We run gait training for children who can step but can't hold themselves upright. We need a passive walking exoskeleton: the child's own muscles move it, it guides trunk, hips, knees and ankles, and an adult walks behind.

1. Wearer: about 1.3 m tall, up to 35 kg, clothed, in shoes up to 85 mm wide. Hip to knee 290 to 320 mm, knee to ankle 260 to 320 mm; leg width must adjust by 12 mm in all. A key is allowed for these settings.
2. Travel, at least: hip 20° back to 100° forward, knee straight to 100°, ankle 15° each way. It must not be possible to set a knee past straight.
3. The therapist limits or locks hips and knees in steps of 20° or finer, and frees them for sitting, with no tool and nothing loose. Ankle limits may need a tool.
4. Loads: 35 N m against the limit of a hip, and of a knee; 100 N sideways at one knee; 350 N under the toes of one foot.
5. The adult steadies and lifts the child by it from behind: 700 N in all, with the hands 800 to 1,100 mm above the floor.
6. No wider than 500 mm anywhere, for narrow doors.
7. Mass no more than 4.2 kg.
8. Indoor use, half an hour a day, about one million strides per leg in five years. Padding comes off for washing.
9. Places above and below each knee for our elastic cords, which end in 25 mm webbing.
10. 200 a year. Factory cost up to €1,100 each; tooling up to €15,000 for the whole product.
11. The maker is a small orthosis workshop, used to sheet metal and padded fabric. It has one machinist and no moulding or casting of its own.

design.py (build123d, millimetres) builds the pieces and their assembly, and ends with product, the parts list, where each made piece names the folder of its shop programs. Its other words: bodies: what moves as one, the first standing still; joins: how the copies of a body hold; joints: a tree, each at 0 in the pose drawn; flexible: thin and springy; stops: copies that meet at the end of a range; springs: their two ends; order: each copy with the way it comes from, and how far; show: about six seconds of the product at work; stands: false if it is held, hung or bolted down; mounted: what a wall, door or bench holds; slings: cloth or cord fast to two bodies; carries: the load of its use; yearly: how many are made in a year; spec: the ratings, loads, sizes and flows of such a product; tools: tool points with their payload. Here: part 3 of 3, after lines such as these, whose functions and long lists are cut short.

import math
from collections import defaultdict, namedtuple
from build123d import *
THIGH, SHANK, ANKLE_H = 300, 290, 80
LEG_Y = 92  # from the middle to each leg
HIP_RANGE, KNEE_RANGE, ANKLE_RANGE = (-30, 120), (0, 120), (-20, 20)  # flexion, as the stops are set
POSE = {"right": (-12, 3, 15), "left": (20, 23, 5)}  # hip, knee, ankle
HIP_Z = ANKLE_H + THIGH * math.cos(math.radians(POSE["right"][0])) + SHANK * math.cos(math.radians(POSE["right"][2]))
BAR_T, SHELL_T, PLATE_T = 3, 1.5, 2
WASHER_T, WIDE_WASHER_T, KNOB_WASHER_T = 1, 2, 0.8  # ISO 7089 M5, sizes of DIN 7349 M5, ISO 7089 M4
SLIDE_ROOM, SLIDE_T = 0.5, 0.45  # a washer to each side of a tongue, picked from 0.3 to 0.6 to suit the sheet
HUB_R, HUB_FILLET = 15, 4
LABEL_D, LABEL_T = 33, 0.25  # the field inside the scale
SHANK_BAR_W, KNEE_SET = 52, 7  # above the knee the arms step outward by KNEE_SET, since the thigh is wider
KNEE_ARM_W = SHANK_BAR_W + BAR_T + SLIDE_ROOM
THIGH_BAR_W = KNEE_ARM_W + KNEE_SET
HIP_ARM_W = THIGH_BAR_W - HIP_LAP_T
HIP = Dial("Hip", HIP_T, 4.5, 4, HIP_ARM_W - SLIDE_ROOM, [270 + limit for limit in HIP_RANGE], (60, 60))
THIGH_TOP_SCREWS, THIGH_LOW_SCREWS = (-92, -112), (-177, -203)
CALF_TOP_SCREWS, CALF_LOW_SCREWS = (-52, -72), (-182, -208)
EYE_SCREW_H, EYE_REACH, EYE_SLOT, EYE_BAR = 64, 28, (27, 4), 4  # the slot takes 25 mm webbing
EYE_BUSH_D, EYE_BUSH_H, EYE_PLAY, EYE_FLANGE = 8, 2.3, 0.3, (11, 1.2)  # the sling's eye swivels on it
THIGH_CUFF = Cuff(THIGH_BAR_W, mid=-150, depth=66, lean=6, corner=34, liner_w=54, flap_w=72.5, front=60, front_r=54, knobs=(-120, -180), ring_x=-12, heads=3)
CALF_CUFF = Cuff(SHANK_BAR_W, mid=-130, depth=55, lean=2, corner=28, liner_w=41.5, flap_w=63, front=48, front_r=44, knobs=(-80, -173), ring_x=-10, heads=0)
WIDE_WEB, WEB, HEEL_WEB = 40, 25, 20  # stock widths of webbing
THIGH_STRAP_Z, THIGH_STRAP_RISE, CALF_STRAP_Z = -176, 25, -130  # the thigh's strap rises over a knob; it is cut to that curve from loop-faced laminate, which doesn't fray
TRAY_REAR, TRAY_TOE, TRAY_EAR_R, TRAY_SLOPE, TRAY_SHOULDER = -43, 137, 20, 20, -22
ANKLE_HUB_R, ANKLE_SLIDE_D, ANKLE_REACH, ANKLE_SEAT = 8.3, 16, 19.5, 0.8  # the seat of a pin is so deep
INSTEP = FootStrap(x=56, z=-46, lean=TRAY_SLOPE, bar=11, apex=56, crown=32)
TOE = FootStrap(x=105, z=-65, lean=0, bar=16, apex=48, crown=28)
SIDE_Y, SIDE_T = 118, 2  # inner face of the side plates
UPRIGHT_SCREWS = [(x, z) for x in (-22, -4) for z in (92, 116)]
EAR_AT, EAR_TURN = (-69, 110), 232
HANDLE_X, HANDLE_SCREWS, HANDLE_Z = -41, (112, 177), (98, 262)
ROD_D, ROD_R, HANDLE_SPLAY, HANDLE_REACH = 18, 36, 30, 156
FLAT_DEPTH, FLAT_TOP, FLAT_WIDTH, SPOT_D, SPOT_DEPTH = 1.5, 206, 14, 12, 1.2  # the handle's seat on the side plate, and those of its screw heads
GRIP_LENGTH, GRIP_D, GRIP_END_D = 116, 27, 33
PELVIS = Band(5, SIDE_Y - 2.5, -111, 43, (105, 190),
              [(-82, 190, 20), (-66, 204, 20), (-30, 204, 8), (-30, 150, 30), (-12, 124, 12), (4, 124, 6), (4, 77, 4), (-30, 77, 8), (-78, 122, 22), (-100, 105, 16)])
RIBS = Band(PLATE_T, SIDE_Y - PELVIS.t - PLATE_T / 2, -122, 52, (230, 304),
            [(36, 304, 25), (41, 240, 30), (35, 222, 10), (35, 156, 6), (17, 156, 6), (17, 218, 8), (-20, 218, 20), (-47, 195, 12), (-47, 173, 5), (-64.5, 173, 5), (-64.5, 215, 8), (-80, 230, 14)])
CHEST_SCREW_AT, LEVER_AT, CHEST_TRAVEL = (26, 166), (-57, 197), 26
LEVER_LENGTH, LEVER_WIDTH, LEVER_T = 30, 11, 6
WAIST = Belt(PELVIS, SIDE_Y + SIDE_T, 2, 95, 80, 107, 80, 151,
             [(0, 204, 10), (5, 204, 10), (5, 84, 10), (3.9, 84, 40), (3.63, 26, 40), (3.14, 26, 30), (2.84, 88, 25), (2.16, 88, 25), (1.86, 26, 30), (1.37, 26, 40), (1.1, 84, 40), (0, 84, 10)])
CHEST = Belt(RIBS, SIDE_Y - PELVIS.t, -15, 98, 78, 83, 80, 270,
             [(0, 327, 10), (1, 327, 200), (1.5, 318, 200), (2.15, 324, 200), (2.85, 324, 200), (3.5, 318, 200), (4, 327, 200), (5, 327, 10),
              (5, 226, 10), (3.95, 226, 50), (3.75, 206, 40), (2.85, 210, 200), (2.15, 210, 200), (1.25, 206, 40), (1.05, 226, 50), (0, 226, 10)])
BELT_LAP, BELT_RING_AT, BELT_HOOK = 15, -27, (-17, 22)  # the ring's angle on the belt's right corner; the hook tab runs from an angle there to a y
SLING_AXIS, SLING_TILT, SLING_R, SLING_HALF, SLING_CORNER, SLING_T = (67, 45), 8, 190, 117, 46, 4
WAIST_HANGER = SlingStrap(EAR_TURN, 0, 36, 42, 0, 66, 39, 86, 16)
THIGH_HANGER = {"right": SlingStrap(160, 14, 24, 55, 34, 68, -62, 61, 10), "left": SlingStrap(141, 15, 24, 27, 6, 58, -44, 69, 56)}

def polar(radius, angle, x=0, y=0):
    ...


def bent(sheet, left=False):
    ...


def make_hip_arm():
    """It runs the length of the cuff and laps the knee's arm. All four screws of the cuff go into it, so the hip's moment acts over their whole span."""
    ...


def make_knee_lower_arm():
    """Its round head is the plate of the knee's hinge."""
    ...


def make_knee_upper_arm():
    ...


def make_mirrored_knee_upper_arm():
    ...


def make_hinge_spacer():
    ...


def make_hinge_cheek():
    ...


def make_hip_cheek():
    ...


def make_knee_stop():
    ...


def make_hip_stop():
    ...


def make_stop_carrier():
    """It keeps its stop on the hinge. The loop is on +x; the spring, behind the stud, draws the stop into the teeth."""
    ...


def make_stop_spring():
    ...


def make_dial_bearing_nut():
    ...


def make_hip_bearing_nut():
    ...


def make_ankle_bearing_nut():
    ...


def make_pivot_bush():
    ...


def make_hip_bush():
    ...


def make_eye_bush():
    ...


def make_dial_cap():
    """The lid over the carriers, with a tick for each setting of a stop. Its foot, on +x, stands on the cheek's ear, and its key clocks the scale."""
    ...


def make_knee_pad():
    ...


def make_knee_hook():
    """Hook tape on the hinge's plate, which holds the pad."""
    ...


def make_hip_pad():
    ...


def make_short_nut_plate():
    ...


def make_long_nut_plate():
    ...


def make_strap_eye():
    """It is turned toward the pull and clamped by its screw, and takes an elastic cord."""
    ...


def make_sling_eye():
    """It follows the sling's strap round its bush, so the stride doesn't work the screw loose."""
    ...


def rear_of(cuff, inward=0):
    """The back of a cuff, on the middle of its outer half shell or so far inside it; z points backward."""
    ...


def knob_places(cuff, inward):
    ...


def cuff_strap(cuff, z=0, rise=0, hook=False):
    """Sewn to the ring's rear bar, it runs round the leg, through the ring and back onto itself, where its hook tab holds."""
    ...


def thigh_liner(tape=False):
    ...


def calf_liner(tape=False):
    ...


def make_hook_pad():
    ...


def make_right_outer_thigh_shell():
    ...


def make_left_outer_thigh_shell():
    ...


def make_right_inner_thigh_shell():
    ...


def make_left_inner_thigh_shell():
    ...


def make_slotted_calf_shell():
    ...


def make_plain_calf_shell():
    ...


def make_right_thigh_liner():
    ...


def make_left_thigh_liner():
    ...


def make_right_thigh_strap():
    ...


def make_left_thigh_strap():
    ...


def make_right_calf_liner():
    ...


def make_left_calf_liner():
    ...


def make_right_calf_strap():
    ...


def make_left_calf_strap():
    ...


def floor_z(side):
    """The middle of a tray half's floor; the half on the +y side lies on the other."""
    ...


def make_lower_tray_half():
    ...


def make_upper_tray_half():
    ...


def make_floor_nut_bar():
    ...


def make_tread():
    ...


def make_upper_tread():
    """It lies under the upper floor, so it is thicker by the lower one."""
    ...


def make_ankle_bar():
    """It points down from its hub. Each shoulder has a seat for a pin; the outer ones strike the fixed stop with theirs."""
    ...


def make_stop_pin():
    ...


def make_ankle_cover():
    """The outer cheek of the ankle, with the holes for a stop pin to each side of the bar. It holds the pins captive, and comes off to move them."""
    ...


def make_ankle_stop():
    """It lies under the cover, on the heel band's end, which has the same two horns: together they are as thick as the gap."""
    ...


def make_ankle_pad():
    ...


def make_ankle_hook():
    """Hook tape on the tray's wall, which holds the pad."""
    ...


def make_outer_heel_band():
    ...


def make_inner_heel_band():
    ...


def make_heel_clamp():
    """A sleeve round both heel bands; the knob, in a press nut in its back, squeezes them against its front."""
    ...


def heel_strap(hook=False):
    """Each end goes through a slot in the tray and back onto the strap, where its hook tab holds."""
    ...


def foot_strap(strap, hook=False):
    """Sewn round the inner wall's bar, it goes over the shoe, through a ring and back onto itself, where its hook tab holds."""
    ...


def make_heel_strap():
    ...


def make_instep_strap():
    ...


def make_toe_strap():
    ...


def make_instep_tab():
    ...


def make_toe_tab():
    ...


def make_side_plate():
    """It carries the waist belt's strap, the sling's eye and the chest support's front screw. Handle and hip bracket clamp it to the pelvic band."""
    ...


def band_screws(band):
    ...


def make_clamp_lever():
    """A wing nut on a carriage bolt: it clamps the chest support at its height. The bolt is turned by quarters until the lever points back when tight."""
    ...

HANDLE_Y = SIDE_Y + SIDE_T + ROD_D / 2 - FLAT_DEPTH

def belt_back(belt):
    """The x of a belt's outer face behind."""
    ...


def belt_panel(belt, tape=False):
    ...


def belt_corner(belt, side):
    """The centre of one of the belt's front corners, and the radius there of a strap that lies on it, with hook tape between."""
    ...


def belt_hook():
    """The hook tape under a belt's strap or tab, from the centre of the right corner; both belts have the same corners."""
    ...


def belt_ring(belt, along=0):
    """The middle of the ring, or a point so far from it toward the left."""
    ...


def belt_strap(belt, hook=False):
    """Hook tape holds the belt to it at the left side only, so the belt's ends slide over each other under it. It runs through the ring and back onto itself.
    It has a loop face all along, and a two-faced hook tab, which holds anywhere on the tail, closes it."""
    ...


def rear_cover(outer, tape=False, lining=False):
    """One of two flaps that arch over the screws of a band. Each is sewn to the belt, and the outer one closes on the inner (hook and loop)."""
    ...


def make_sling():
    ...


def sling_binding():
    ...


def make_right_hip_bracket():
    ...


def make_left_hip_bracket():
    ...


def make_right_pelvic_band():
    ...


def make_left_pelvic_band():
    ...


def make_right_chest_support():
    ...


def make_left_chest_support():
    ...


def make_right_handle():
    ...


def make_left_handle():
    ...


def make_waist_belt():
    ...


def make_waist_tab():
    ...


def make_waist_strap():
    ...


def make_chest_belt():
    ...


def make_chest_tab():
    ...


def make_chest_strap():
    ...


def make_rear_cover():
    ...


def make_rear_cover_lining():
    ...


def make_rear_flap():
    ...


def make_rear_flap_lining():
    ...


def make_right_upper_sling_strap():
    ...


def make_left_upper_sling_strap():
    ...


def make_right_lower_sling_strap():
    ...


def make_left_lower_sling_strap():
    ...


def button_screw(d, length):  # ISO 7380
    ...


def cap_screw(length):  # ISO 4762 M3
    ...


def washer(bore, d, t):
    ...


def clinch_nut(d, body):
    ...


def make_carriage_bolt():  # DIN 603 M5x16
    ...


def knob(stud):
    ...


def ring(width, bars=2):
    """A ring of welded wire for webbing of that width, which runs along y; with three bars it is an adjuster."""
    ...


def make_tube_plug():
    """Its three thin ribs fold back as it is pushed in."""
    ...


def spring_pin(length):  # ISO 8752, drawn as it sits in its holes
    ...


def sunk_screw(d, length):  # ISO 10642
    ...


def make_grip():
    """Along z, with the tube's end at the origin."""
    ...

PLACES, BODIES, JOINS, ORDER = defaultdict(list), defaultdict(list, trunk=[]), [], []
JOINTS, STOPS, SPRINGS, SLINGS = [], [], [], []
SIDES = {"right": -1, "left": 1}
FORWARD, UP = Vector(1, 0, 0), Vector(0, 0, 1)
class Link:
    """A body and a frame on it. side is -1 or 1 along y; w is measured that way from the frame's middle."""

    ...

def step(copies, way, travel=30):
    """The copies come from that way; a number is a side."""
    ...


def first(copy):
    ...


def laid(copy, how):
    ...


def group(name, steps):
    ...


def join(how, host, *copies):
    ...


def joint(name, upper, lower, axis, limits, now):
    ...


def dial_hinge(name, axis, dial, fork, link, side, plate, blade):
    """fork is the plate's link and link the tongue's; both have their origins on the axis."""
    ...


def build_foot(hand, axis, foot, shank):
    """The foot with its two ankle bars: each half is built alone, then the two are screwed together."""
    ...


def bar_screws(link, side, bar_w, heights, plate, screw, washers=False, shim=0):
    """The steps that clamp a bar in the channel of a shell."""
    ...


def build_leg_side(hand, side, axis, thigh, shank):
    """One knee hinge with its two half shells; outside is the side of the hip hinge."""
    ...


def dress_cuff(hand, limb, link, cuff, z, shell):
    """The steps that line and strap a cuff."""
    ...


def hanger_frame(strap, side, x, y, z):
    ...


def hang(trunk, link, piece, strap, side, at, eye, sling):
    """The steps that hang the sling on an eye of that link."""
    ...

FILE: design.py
def build():
    trunk = Link("trunk", Pos(0, 0, HIP_Z))
    sling, piping = (trunk.put(piece, Pos(SLING_AXIS[0], 0, SLING_AXIS[1]) * Rot(0, -SLING_TILT, 0)) for piece in ("Sling", "Sling binding"))
    join("sew", sling, piping)  # the sling hangs on its straps, and swings forward under the seat as the hips bend; it is counted to the trunk
    halves, plates, legs, soft, straps = {}, {}, [], [], []
    for hand, side in SIDES.items():
        hip_angle, knee_angle, ankle_angle = POSE[hand]
        hip = Link("trunk", trunk.frame * Pos(0, side * LEG_Y))
        thigh = Link(f"{hand} thigh", hip.frame * Rot(0, -hip_angle, 0))
        shank = Link(f"{hand} shank", thigh.frame * Pos(0, 0, -THIGH) * Rot(0, knee_angle, 0))
        foot = Link(f"{hand} foot", shank.frame * Pos(0, 0, -SHANK) * Rot(0, -ankle_angle, 0))

        # One side of the trunk, with its handle and hip hinge
        axis = joint(f"{hand} hip", trunk, thigh, -1, HIP_RANGE, hip_angle)
        face, lining = SIDE_Y + SIDE_T, RIBS.y - RIBS.t / 2
        band, support = (trunk.put(f"{hand} {piece}".capitalize()) for piece in ("pelvic band", "chest support"))
        side_piece, bracket = trunk.flat("Side plate", side, SIDE_Y, SIDE_T), trunk.facing(f"{hand} hip bracket".capitalize(), side, face)
        hinge = dial_hinge(f"{hand} hip", axis, HIP, hip, thigh, side, bracket, thigh.facing("Hip arm", side, HIP_ARM_W, turn=270))
        plates[hand] = band, support, side_piece
        foot_of_handle = Pos(HANDLE_X, side * HANDLE_Y)
        rod = trunk.put(f"{hand} handle".capitalize(), foot_of_handle)
        outward = Vector(*polar(1, 180 - side * HANDLE_SPLAY))
        grip = trunk.put("Grip", foot_of_handle * Plane(outward * HANDLE_REACH + UP * HANDLE_Z[1], z_dir=outward).location)
        plug = trunk.put("Tube plug", foot_of_handle * Pos(0, 0, HANDLE_Z[0]) * Rot(180, 0, 0))
        join("glue", rod, grip)
        join("press", rod, plug)
        nut = trunk.facing("Press nut M5", side, lining, *CHEST_SCREW_AT, way=-1)
        nuts = [trunk.put("Press nut M5", Pos(RIBS.rear + 1.5 * RIBS.t, y, z) * Rot(0, 90, 0)) for y, z in band_screws(RIBS) if side > 0]
        join("press", support, nut, *nuts)
        support = group(f"{hand} chest support", [first(support), step(nut, -side, 10), *([step(nuts, FORWARD, 10)] if nuts else [])])
        halves[hand] = group(f"{hand} half of the trunk", [
            first(band), step(side_piece, side), step(hinge, side), step([trunk.facing("Bracket screw", side, SIDE_Y - PELVIS.t, *at, way=-1) for at in UPRIGHT_SCREWS], -side, 20),
            step(trunk.facing("Chest packing", side, SIDE_Y - PELVIS.t, *CHEST_SCREW_AT), -side, 10),
            step(support, -side, 15), step(trunk.facing("Washer M5", side, face, *CHEST_SCREW_AT), side),
            step(trunk.facing("Screw M5x12", side, face + WASHER_T, *CHEST_SCREW_AT), side), step(trunk.facing("Carriage bolt", side, lining, *LEVER_AT, way=-1), -side, 20),
            step(trunk.facing("Wide washer", side, face, *LEVER_AT), side, 10),
            step(trunk.flat("Clamp lever", side, face + WIDE_WASHER_T, LEVER_T, *LEVER_AT, turn=180), side, 10),  # it is spun on before the handle is in its way
            step(group(f"{hand} handle", [first(rod), step(grip, outward, GRIP_LENGTH + 10), step(plug, -UP)]), side, 40),
            step([trunk.facing("Handle screw", side, HANDLE_Y + ROD_D / 2 - SPOT_DEPTH, HANDLE_X, z) for z in HANDLE_SCREWS], side, 40)])

        # The leg
        axis = joint(f"{hand} knee", thigh, shank, 1, KNEE_RANGE, knee_angle)
        sides = {s: build_leg_side(hand, s, axis, thigh, shank) for s in (1, -1)}
        axis = joint(f"{hand} ankle", shank, foot, -1, ANKLE_RANGE, ankle_angle)
        steps = [first(sides[1][1]), step(sides[-1][1], -1, 60)]
        for link, cuff in ((thigh, THIGH_CUFF), (shank, CALF_CUFF)):
            back = link.way(rear_of(cuff).z_dir)
            steps += [step([link.put(piece, at) for at in knob_places(cuff, -SHELL_T / 2 - lift)], back, 15) for piece, lift in (("Washer M4", 0), ("Cuff knob", KNOB_WASHER_T))]
        steps.append(step(build_foot(hand, axis, foot, shank), shank.way(-UP), 120))
        for s in (1, -1):
            steps += bar_screws(shank, s, SHANK_BAR_W, CALF_LOW_SCREWS, "Long nut plate", "Screw M5x12", washers=True)
        channel, (top, below) = THIGH_BAR_W + BAR_T + SHELL_T, THIGH_TOP_SCREWS
        strap = THIGH_HANGER[hand]
        eye = thigh.flat("Sling eye", side, channel, PLATE_T, z=top, turn=strap.turn)  # it swivels with its strap; it is drawn with no joint
        legs += [step(group(f"{hand} leg", steps), thigh.way(-UP), 160),
                 step([thigh.facing("Screw M5x10", side, channel, z=z) for z in (below, *THIGH_LOW_SCREWS)], side, 15),
                 step(eye, side, 10), step(thigh.facing("Eye bush", side, channel + EYE_BUSH_H, z=top), side, 10),
                 step(thigh.facing("Screw M5x12", side, channel + EYE_BUSH_H + EYE_FLANGE[1], z=top), side, 20)]
        soft += dress_cuff(hand, "thigh", thigh, THIGH_CUFF, THIGH_STRAP_Z, f"{hand} inner thigh shell-1".capitalize())
        soft += dress_cuff(hand, "calf", shank, CALF_CUFF, CALF_STRAP_Z, f"Plain calf shell-{len(PLACES['Plain calf shell'])}")

        # Its two sling straps
        x, z = polar((EYE_SLOT[1] + EYE_BAR) / 2, EAR_TURN, *EAR_AT)
        straps += hang(trunk, trunk, f"{hand} upper sling strap".capitalize(), WAIST_HANGER, side, hanger_frame(WAIST_HANGER, side, x, SIDE_Y + SIDE_T / 2, z), side_piece, sling)
        x, z = polar(EYE_REACH + (EYE_SLOT[1] + EYE_BAR) / 2, strap.turn, 0, top)
        straps += hang(trunk, thigh, f"{hand} lower sling strap".capitalize(), strap, side, hanger_frame(strap, side, x, channel + PLATE_T / 2, z), eye, sling)

    # Belts and covers
    screws, washers = [], []
    for name, belt, hosts in (("Waist", WAIST, (plates["left"][0], plates["right"][2], plates["left"][2])), ("Chest", CHEST, (plates["left"][1], plates["right"][1], plates["left"][1]))):
        hoop, middle, (host, right, left) = belt.band, sum(belt.band.z) / 2, hosts
        screw, disc, disc_t = ("Screw M5x12", "Washer M5", WASHER_T) if hoop is PELVIS else ("Screw M5x8", "Wide washer", WIDE_WASHER_T)
        screws += [trunk.put(screw, Pos(hoop.rear - hoop.t / 2 - disc_t, y, z) * Rot(0, -90, 0)) for y, z in band_screws(hoop)]
        washers += [trunk.put(disc, Pos(hoop.rear - hoop.t / 2, y, z) * Rot(0, -90, 0)) for y, z in band_screws(hoop)]
        hooks = [trunk.put("Hook pad", Plane((belt_back(belt), 0, z), x_dir=UP, z_dir=-FORWARD).location) for _, z in band_screws(hoop)[:2]]
        panel, tape = trunk.put(f"{name} belt"), trunk.put(f"{name} binding")
        tab, band, closure = (trunk.put(f"{name} {piece}", Pos(0, 0, belt.strap_z)) for piece in ("tab", "strap", "hook tab"))
        grips = [trunk.put("Belt hook tape", Pos(*belt_corner(belt, side)[0], belt.strap_z) * Rot(180 * (side > 0), 0, 0)) for side in (-1, 1)]
        loop = trunk.put("Wide ring", Plane((*belt_ring(belt), belt.strap_z), x_dir=UP, z_dir=polar(1, BELT_RING_AT)).location)
        join("glue", host, *hooks)
        join("sew", panel, tape)
        join("sew", tab, grips[0])
        join("sew", band, grips[1])
        join("sew", panel, *grips)  # hook and loop, so that the belt comes off for washing
        join("sew", band, closure)  # hook and loop
        join("sew", panel, *hooks)  # hook and loop, which only keeps the padding in its place
        join("tie", right, tab)  # tab and strap hold the child to the frame
        join("tie", left, band)
        join("tie", loop, band)
        soft += [step(hooks, FORWARD, 15), laid(panel, "wound"), laid(tape, "wound"), step(loop, FORWARD), *[laid(copy, "threaded") for copy in (*grips, tab, band, closure)]]
        for piece, turn in (("Rear flap", 180), ("Rear cover", 0)):
            flap, *trim = (trunk.put(piece + layer, Pos(belt_back(belt), 0, middle) * Rot(turn, 0, 0)) for layer in ("", " lining", " binding"))
            join("sew", panel, flap)  # its seam allowance is not drawn
            join("sew", flap, *trim)
            soft.append(step(group(f"{name} {piece}".lower(), [first(flap), step(trim[0], FORWARD, 40), step(trim[1], -FORWARD, 40)]), -FORWARD, 40))
    ORDER.extend([first(halves["left"]), step(halves["right"], -1, 130), step(washers, -FORWARD, 15), step(screws, -FORWARD, 15), *legs, *soft,
                  step(group("sling", [first(sling), laid(piping, "wound")]), -FORWARD, 80), *straps])


build()

if __name__ == "__main__":
    def copies(piece, shape):
        return [shape.moved(at) for at in PLACES[piece]]

    assembly = Compound(children=[
        *copies("Sling", make_sling()),  # Sling
        *copies("Side plate", make_side_plate()),  # Side plate
        *copies("Right pelvic band", make_right_pelvic_band()),  # Right pelvic band
        *copies("Right chest support", make_right_chest_support()),  # Right chest support
        *copies("Right hip bracket", make_right_hip_bracket()),  # Right hip bracket
        *copies("Hip arm", make_hip_arm()),  # Hip arm
        *copies("Dial bearing nut", make_dial_bearing_nut()),  # Dial bearing nut
        *copies("Hinge spacer", make_hinge_spacer()),  # Hinge spacer
        *copies("Hinge cheek", make_hinge_cheek()),  # Hinge cheek
        *copies("Hip bearing nut", make_hip_bearing_nut()),  # Hip bearing nut
        *copies("Hip cheek", make_hip_cheek()),  # Hip cheek
        *copies("Hip stop", make_hip_stop()),  # Hip stop
        *copies("Knee stop", make_knee_stop()),  # Knee stop
        *copies("Stop carrier", make_stop_carrier()),  # Stop carrier
        *copies("Stop spring", make_stop_spring()),  # Stop spring
        *copies("Hip bush", make_hip_bush()),  # Hip bush
        *copies("Pivot bush", make_pivot_bush()),  # Pivot bush
        *copies("Dial cap", make_dial_cap()),  # Dial cap
        *copies("Hip pad", make_hip_pad()),  # Hip pad
        *copies("Right handle", make_right_handle()),  # Right handle

        *copies("Clamp lever", make_clamp_lever()),  # Clamp lever
        *copies("Knee upper arm", make_knee_upper_arm()),  # Knee upper arm
        *copies("Mirrored knee upper arm", make_mirrored_knee_upper_arm()),  # Mirrored knee upper arm
        *copies("Knee lower arm", make_knee_lower_arm()),  # Knee lower arm
        *copies("Knee pad", make_knee_pad()),  # Knee pad
        *copies("Knee hook", make_knee_hook()),  # Knee hook
        *copies("Right inner thigh shell", make_right_inner_thigh_shell()),  # Right inner thigh shell
        *copies("Plain calf shell", make_plain_calf_shell()),  # Plain calf shell
        *copies("Strap eye", make_strap_eye()),  # Strap eye
        *copies("Sling eye", make_sling_eye()),  # Sling eye
        *copies("Eye bush", make_eye_bush()),  # Eye bush
        *copies("Short nut plate", make_short_nut_plate()),  # Short nut plate
        *copies("Right outer thigh shell", make_right_outer_thigh_shell()),  # Right outer thigh shell
        *copies("Slotted calf shell", make_slotted_calf_shell()),  # Slotted calf shell
        *copies("Lower tray half", make_lower_tray_half()),  # Lower tray half
        *copies("Upper tray half", make_upper_tray_half()),  # Upper tray half
        *copies("Ankle bearing nut", make_ankle_bearing_nut()),  # Ankle bearing nut
        *copies("Ankle bar", make_ankle_bar()),  # Ankle bar
        *copies("Ankle stop", make_ankle_stop()),  # Ankle stop
        *copies("Outer heel band", make_outer_heel_band()),  # Outer heel band
        *copies("Ankle cover", make_ankle_cover()),  # Ankle cover
        *copies("Ankle pad", make_ankle_pad()),  # Ankle pad
        *copies("Ankle hook", make_ankle_hook()),  # Ankle hook
        *copies("Inner heel band", make_inner_heel_band()),  # Inner heel band
        *copies("Tread", make_tread()),  # Tread
        *copies("Upper tread", make_upper_tread()),  # Upper tread
        *copies("Stop pin", make_stop_pin()),  # Stop pin
        *copies("Heel clamp", make_heel_clamp()),  # Heel clamp
        *copies("Floor nut bar", make_floor_nut_bar()),  # Floor nut bar
        *copies("Heel strap", make_heel_strap()),  # Heel strap
        *copies("Instep tab", make_instep_tab()),  # Instep tab
        *copies("Instep strap", make_instep_strap()),  # Instep strap
        *copies("Toe tab", make_toe_tab()),  # Toe tab
        *copies("Toe strap", make_toe_strap()),  # Toe strap
        *copies("Long nut plate", make_long_nut_plate()),  # Long nut plate
        *copies("Hook pad", make_hook_pad()),  # Hook pad
        *copies("Right thigh liner", make_right_thigh_liner()),  # Right thigh liner
        *copies("Right thigh strap", make_right_thigh_strap()),  # Right thigh strap
        *copies("Right calf liner", make_right_calf_liner()),  # Right calf liner
        *copies("Right calf strap", make_right_calf_strap()),  # Right calf strap
        *copies("Right upper sling strap", make_right_upper_sling_strap()),  # Right upper sling strap
        *copies("Right lower sling strap", make_right_lower_sling_strap()),  # Right lower sling strap
        *copies("Left pelvic band", make_left_pelvic_band()),  # Left pelvic band
        *copies("Left chest support", make_left_chest_support()),  # Left chest support
        *copies("Left hip bracket", make_left_hip_bracket()),  # Left hip bracket
        *copies("Left handle", make_left_handle()),  # Left handle
        *copies("Left outer thigh shell", make_left_outer_thigh_shell()),  # Left outer thigh shell
        *copies("Left inner thigh shell", make_left_inner_thigh_shell()),  # Left inner thigh shell
        *copies("Left thigh liner", make_left_thigh_liner()),  # Left thigh liner
        *copies("Left thigh strap", make_left_thigh_strap()),  # Left thigh strap
        *copies("Left calf liner", make_left_calf_liner()),  # Left calf liner
        *copies("Left calf strap", make_left_calf_strap()),  # Left calf strap
        *copies("Left upper sling strap", make_left_upper_sling_strap()),  # Left upper sling strap
        *copies("Left lower sling strap", make_left_lower_sling_strap()),  # Left lower sling strap
        *copies("Waist belt", make_waist_belt()),  # Waist belt
        *copies("Waist tab", make_waist_tab()),  # Waist tab
        *copies("Waist strap", make_waist_strap()),  # Waist strap
        *copies("Rear cover", make_rear_cover()),  # Rear cover
        *copies("Rear cover lining", make_rear_cover_lining()),  # Rear cover lining
        *copies("Rear flap", make_rear_flap()),  # Rear flap
        *copies("Rear flap lining", make_rear_flap_lining()),  # Rear flap lining
        *copies("Chest belt", make_chest_belt()),  # Chest belt
        *copies("Chest tab", make_chest_tab()),  # Chest tab
        *copies("Chest strap", make_chest_strap()),  # Chest strap
        *copies("Screw M5x6", button_screw(5, 6)),  # Screw M5x6
        *copies("Screw M5x8", button_screw(5, 8)),  # Screw M5x8
        *copies("Screw M5x10", button_screw(5, 10)),  # Screw M5x10
        *copies("Screw M5x12", button_screw(5, 12)),  # Screw M5x12
        *copies("Screw M5x14", button_screw(5, 14)),  # Screw M5x14
        *copies("Bracket screw", sunk_screw(5, 16)),  # Bracket screw
        *copies("Handle screw", button_screw(6, 25)),  # Handle screw
        *copies("Spacer screw", button_screw(3, 10)),  # Spacer screw
        *copies("Hip spacer screw", cap_screw(16)),  # Hip spacer screw
        *copies("Floor screw", sunk_screw(3, 8)),  # Floor screw
        *copies("Press nut M4", clinch_nut(4, 7.9)),  # Press nut M4
        *copies("Press nut M5", clinch_nut(5, 8.7)),  # Press nut M5
        *copies("Washer M4", washer(4.3, 9, KNOB_WASHER_T)),  # Washer M4
        *copies("Washer M5", washer(5.3, 10, WASHER_T)),  # Washer M5
        *copies("Eye washer", washer(5.3, 10, WASHER_T)),  # Eye washer
        *copies("Wide washer", washer(5.3, 15, WIDE_WASHER_T)),  # Wide washer
        *copies("Sliding washer", washer(8.1, ANKLE_SLIDE_D, SLIDE_T)),  # Sliding washer
        *copies("Dial washer", washer(8.1, 2 * HUB_R, SLIDE_T)),  # Dial washer
        *copies("Dial label", washer(0, LABEL_D, LABEL_T)),  # Dial label
        *copies("Chest packing", washer(5.3, 15, PELVIS.t)),  # Chest packing
        *copies("Spring pin", spring_pin(10)),  # Spring pin
        *copies("Hip spring pin", spring_pin(18)),  # Hip spring pin
        *copies("Carriage bolt", make_carriage_bolt()),  # Carriage bolt
        *copies("Cuff knob", knob(6)),  # Cuff knob
        *copies("Heel knob", knob(8)),  # Heel knob
        *copies("Narrow ring", ring(WEB)),  # Narrow ring
        *copies("Wide ring", ring(WIDE_WEB)),  # Wide ring
        *copies("Adjuster", ring(WEB, bars=3)),  # Adjuster
        *copies("Grip", make_grip()),  # Grip
        *copies("Tube plug", make_tube_plug()),  # Tube plug
        *copies("Right thigh binding", bent(thigh_liner(tape=True))),  # Right thigh binding
        *copies("Left thigh binding", bent(thigh_liner(tape=True), left=True)),  # Left thigh binding
        *copies("Right calf binding", bent(calf_liner(tape=True))),  # Right calf binding
        *copies("Left calf binding", bent(calf_liner(tape=True), left=True)),  # Left calf binding
        *copies("Waist binding", bent(belt_panel(WAIST, tape=True))),  # Waist binding
        *copies("Chest binding", bent(belt_panel(CHEST, tape=True))),  # Chest binding
        *copies("Rear cover binding", bent(rear_cover(outer=True, tape=True))),  # Rear cover binding
        *copies("Rear flap binding", bent(rear_cover(outer=False, tape=True))),  # Rear flap binding
        *copies("Sling binding", sling_binding()),  # Sling binding
        *copies("Thigh hook tab", bent(cuff_strap(THIGH_CUFF, hook=True))),  # Thigh hook tab
        *copies("Calf hook tab", bent(cuff_strap(CALF_CUFF, hook=True))),  # Calf hook tab
        *copies("Waist hook tab", bent(belt_strap(WAIST, hook=True))),  # Waist hook tab
        *copies("Chest hook tab", bent(belt_strap(CHEST, hook=True))),  # Chest hook tab
        *copies("Belt hook tape", bent(belt_hook())),  # Belt hook tape
        *copies("Instep hook tab", bent(foot_strap(INSTEP, hook=True))),  # Instep hook tab
        *copies("Toe hook tab", bent(foot_strap(TOE, hook=True))),  # Toe hook tab
        *copies("Heel hook tab", bent(heel_strap(hook=True))),  # Heel hook tab
    ])

BAR_ALLOY, BRACKET_ALLOY, BENT_ALLOY = "aluminium 7075-T6", "aluminium 6061-T6", "aluminium 5052-H32"
PIVOT_STEEL = "alloy steel 42CrMo4"  # quenched and tempered bar, turned as sold
LAMINATE = "foam"  # foam sheet with loop cloth laminated on both faces
BLACK, SLATE, BLACK_POWDER, BLACK_PLASTIC = "#242426 anodised aluminium", "#38383e anodised aluminium", "#242426 paint", "#202022 plastic"
PADDING, WEBBING, TAPE = "#0f0f11 fabric", "#1b1b1d fabric", "#3c3c3f fabric"


def made(piece, material, finish):
    return {piece: {"folder": piece.lower().replace(" ", "_"), "material": material, "finish": finish}}


def male(d, pitch, start, end):
    return [{"male": True, "d": d, "pitch": pitch, "from": [0, 0, start], "to": [0, 0, end]}]


def gait(stage):
    """A stage of the walk; the right leg is half a stride ahead of the left."""
    legs = {"left": STRIDE[stage % len(STRIDE)], "right": STRIDE[(stage + len(STRIDE) // 2) % len(STRIDE)]}
    return {"move": {f"{hand} {name}": angle - now for hand, angles in legs.items() for name, angle, now in zip(("hip", "knee", "ankle"), angles, POSE[hand])},
            "seconds": 0.4, "steady": True}


# Hip, knee and ankle from heel strike through stance and push-off to swing
STRIDE = [POSE["left"], (15, 28, 13), (7, 26, 19), (-2, 18, 19), POSE["right"], (-18, 14, 18), (-6, 58, -8), (32, 70, 10)]

product = {
    "name": "Passive walking exoskeleton for children",
    "yearly": 200,
    "pieces": {
        **made("Sling", "fabric", PADDING),
        **made("Side plate", BRACKET_ALLOY, BLACK),
        **made("Right pelvic band", BRACKET_ALLOY, SLATE),
        **made("Right chest support", BRACKET_ALLOY, BLACK),
        **made("Right hip bracket", BRACKET_ALLOY, BLACK),
        **made("Hip arm", BAR_ALLOY, BLACK),
        **made("Dial bearing nut", PIVOT_STEEL, "blackened steel"),
        **made("Hinge spacer", BAR_ALLOY, BLACK),
        **made("Hinge cheek", "stainless steel 420", "blackened steel"),
        **made("Hip bearing nut", PIVOT_STEEL, "blackened steel"),
        **made("Hip cheek", "stainless steel 420", "blackened steel"),
        **made("Hip stop", "stainless steel 420", "blackened steel"),
        **made("Knee stop", "stainless steel 420", "blackened steel"),
        **made("Stop carrier", "acetal (POM)", BLACK_PLASTIC),
        **made("Stop spring", "stainless spring steel 301", "stainless steel"),
        **made("Hip bush", "phosphor bronze", "bronze"),
        **made("Pivot bush", "phosphor bronze", "bronze"),
        **made("Dial cap", "PA6", BLACK_PLASTIC),
        **made("Hip pad", LAMINATE, PADDING),
        **made("Right handle", BRACKET_ALLOY, "#ff7a00 paint"),
        **made("Clamp lever", BRACKET_ALLOY, "#e0402c anodised aluminium"),
        **made("Knee upper arm", BAR_ALLOY, BLACK),
        **made("Mirrored knee upper arm", BAR_ALLOY, BLACK),
        **made("Knee lower arm", BAR_ALLOY, BLACK),
        **made("Knee pad", LAMINATE, PADDING),
        **made("Knee hook", "fabric", WEBBING),
        **made("Right inner thigh shell", BENT_ALLOY, SLATE),
        **made("Plain calf shell", BENT_ALLOY, SLATE),
        **made("Strap eye", BAR_ALLOY, BLACK),
        **made("Sling eye", BAR_ALLOY, BLACK),
        **made("Eye bush", "stainless steel 303", "stainless steel"),
        **made("Short nut plate", BAR_ALLOY, BLACK),
        **made("Right outer thigh shell", BENT_ALLOY, SLATE),
        **made("Slotted calf shell", BENT_ALLOY, SLATE),
        **made("Lower tray half", BENT_ALLOY, BLACK_POWDER),
        **made("Upper tray half", BENT_ALLOY, BLACK_POWDER),
        **made("Ankle bearing nut", "stainless steel 303", "stainless steel"),
        **made("Ankle bar", BAR_ALLOY, BLACK),
        **made("Ankle stop", BAR_ALLOY, BLACK),
        **made("Outer heel band", BENT_ALLOY, SLATE),
        **made("Ankle cover", BAR_ALLOY, BLACK),
        **made("Ankle pad", LAMINATE, PADDING),
        **made("Ankle hook", "fabric", WEBBING),
        **made("Inner heel band", BENT_ALLOY, SLATE),
        **made("Tread", "rubber", "black rubber"),
        **made("Upper tread", "rubber", "black rubber"),
        **made("Stop pin", "stainless steel 420", "blackened steel"),
        **made("Heel clamp", "aluminium 6063-T6", BLACK),
        **made("Floor nut bar", BAR_ALLOY, BLACK),
        **made("Heel strap", "fabric", WEBBING),
        **made("Instep tab", "fabric", WEBBING),
        **made("Instep strap", "fabric", WEBBING),
        **made("Toe tab", "fabric", WEBBING),
        **made("Toe strap", "fabric", WEBBING),
        **made("Long nut plate", BAR_ALLOY, BLACK),
        **made("Hook pad", "fabric", WEBBING),
        **made("Right thigh liner", LAMINATE, PADDING),
        **made("Right thigh strap", "fabric", WEBBING),
        **made("Right calf liner", LAMINATE, PADDING),
        **made("Right calf strap", "fabric", WEBBING),
        **made("Right upper sling strap", "fabric", WEBBING),
        **made("Right lower sling strap", "fabric", WEBBING),
        **made("Left pelvic band", BRACKET_ALLOY, SLATE),
        **made("Left chest support", BRACKET_ALLOY, BLACK),
        **made("Left hip bracket", BRACKET_ALLOY, BLACK),
        **made("Left handle", BRACKET_ALLOY, "#ff7a00 paint"),
        **made("Left outer thigh shell", BENT_ALLOY, SLATE),
        **made("Left inner thigh shell", BENT_ALLOY, SLATE),
        **made("Left thigh liner", LAMINATE, PADDING),
        **made("Left thigh strap", "fabric", WEBBING),
        **made("Left calf liner", LAMINATE, PADDING),
        **made("Left calf strap", "fabric", WEBBING),
        **made("Left upper sling strap", "fabric", WEBBING),
        **made("Left lower sling strap", "fabric", WEBBING),
        **made("Waist belt", LAMINATE, PADDING),
        **made("Waist tab", "fabric", WEBBING),
        **made("Waist strap", "fabric", WEBBING),
        **made("Rear cover", LAMINATE, PADDING),
        **made("Rear cover lining", "fabric", "#e8641a fabric"),
        **made("Rear flap", LAMINATE, PADDING),
        **made("Rear flap lining", "fabric", "#e8641a fabric"),
        **made("Chest belt", LAMINATE, PADDING),
        **made("Chest tab", "fabric", WEBBING),
        **made("Chest strap", "fabric", WEBBING),
        "Screw M5x6": {"bought": "ISO7380 M5x6", "finish": "stainless steel"},
        "Screw M5x8": {"bought": "ISO7380 M5x8 with thread lock", "finish": "stainless steel"},
        "Screw M5x10": {"bought": "ISO7380 M5x10", "finish": "stainless steel"},
        "Screw M5x12": {"bought": "ISO7380 M5x12", "finish": "stainless steel"},
        "Screw M5x14": {"bought": "ISO7380 M5x14", "finish": "stainless steel"},
        "Bracket screw": {"bought": "ISO10642 M5x16", "finish": "stainless steel"},
        "Handle screw": {"bought": "ISO7380 M6x25", "finish": "stainless steel"},
        "Spacer screw": {"bought": "ISO7380 M3x10", "finish": "stainless steel"},
        "Hip spacer screw": {"bought": "ISO4762 M3x16", "finish": "stainless steel"},
        "Floor screw": {"bought": "ISO10642 M3x8", "finish": "stainless steel"},
        "Press nut M4": {"bought": "CLINCH M4"},
        "Press nut M5": {"bought": "CLINCH M5"},
        "Washer M4": {"bought": "ISO7089 M4", "finish": "blackened steel"},
        "Washer M5": {"bought": "ISO7089 M5", "finish": "stainless steel"},
        "Eye washer": {"bought": "ISO7089 M5", "finish": "blackened steel"},
        "Wide washer": {"bought": "aluminium washer 5.3 x 15 x 2", "material": BRACKET_ALLOY, "finish": "anodised aluminium"},
        "Sliding washer": {"bought": "acetal shim washer 8 x 16 x 0.45", "material": "acetal (POM)", "finish": "white plastic"},
        "Dial washer": {"bought": "acetal shim washer 8 x 30 x 0.45", "material": "acetal (POM)", "finish": "white plastic"},
        "Dial label": {"bought": "self-adhesive polycarbonate disc 33 x 0.25", "material": "PC", "finish": BLACK_PLASTIC},
        "Chest packing": {"bought": "aluminium spacer 5.3 x 15 x 5", "material": BRACKET_ALLOY, "finish": BLACK},
        "Spring pin": {"bought": "slotted spring pin 4 x 10 to ISO 8752", "material": "stainless spring steel 301", "finish": "stainless steel"},
        "Hip spring pin": {"bought": "slotted spring pin 4 x 18 to ISO 8752", "material": "stainless spring steel 301", "finish": "stainless steel"},
        "Carriage bolt": {"bought": "carriage bolt M5 x 16 to DIN 603", "material": "stainless steel 304", "finish": "stainless steel", "threads": male(5, 0.8, -3.5, -16)},
        "Cuff knob": {"bought": "knurled knob 14, steel stud M4 x 6", "material": "PA6", "finish": BLACK_PLASTIC, "grams": 3, "threads": male(4, 0.7, 0, -6)},
        "Heel knob": {"bought": "knurled knob 14, steel stud M4 x 8", "material": "PA6", "finish": BLACK_PLASTIC, "grams": 3, "threads": male(4, 0.7, 0, -8)},
        "Narrow ring": {"bought": "welded rectangular ring for 25 mm webbing, wire 3", "material": "stainless steel 304", "finish": "blackened steel"},
        "Wide ring": {"bought": "welded rectangular ring for 40 mm webbing, wire 3", "material": "stainless steel 304", "finish": "blackened steel"},
        "Adjuster": {"bought": "welded three-bar slide for 25 mm webbing, wire 3", "material": "stainless steel 304", "finish": "blackened steel"},
        "Grip": {"bought": "NBR foam handle grip, bore 18, 116 long", "material": "foam", "finish": "black rubber"},
        "Tube plug": {"bought": "ribbed plug for a tube with a bore of 12", "material": "LDPE", "finish": BLACK_PLASTIC, "flexible": True},
        "Right thigh binding": {"bought": "binding tape 16 wide, by the metre, for the right thigh", "material": "fabric", "finish": TAPE},
        "Left thigh binding": {"bought": "binding tape 16 wide, by the metre, for the left thigh", "material": "fabric", "finish": TAPE},
        "Right calf binding": {"bought": "binding tape 16 wide, by the metre, for the right calf", "material": "fabric", "finish": TAPE},
        "Left calf binding": {"bought": "binding tape 16 wide, by the metre, for the left calf", "material": "fabric", "finish": TAPE},
        "Waist binding": {"bought": "binding tape 16 wide, by the metre, for the waist", "material": "fabric", "finish": TAPE},
        "Chest binding": {"bought": "binding tape 16 wide, by the metre, for the chest", "material": "fabric", "finish": TAPE},
        "Rear cover binding": {"bought": "binding tape 16 wide, by the metre, for the rear cover", "material": "fabric", "finish": TAPE},
        "Rear flap binding": {"bought": "binding tape 16 wide, by the metre, for the rear flap", "material": "fabric", "finish": TAPE},
        "Sling binding": {"bought": "binding tape 16 wide, by the metre, for the sling", "material": "fabric", "finish": TAPE},
        "Thigh hook tab": {"bought": "hook tape 40 wide, by the metre, for the thigh strap", "material": "fabric", "finish": WEBBING},
        "Calf hook tab": {"bought": "hook tape 40 wide, by the metre, for the calf strap", "material": "fabric", "finish": WEBBING},
        "Waist hook tab": {"bought": "two-faced hook tape 40 wide, by the metre, for the waist strap", "material": "fabric", "finish": WEBBING},
        "Chest hook tab": {"bought": "two-faced hook tape 40 wide, by the metre, for the chest strap", "material": "fabric", "finish": WEBBING},
        "Belt hook tape": {"bought": "hook tape 40 wide, by the metre, for the belts' padding", "material": "fabric", "finish": WEBBING},
        "Instep hook tab": {"bought": "hook tape 25 wide, by the metre, for the instep strap", "material": "fabric", "finish": WEBBING},
        "Toe hook tab": {"bought": "hook tape 25 wide, by the metre, for the toe strap", "material": "fabric", "finish": WEBBING},
        "Heel hook tab": {"bought": "hook tape 20 wide, by the metre, for the heel strap", "material": "fabric", "finish": WEBBING},
    },
    "bodies": dict(BODIES),
    "joins": JOINS,
    "joints": JOINTS,
    "stops": STOPS,
    "springs": SPRINGS,
    "slings": SLINGS,
    "order": ORDER,
    "show": [gait(stage + 1) for stage in range(2 * len(STRIDE))],
    "stands": False,
    "mounted": ["Grip-1", "Grip-2"],
    "carries": [{"on": ["Sling-1"], "newtons": 700}],
    "tools": [{"on": "Sling-1", "at": [SLING_AXIS[0] - SLING_R, 0, HIP_Z + SLING_AXIS[1]], "payload_kg": 35}],
    "spec": {
        "grams": 4200,
        "size": [None, None, 980],
        "loads": [{"joint": "right hip", "newton_metres": 35}, {"joint": "right knee", "newton_metres": 35},  # on the stops
                  {"on": "Knee upper arm-1", "newtons": 100, "way": [0, 1, 0], "at": list(PLACES["Knee upper arm"][0].position + Vector(0, -KNEE_ARM_W, 0))},  # a leg that scissors
                  {"on": "Lower tray half-1", "newtons": 350, "way": [0, 0, 1], "at": list((PLACES["Lower tray half"][0] * Pos(TRAY_TOE - 8, 0, floor_z(-1))).position)}],  # push-off: 45 N m on the ankle's stops
    },
}
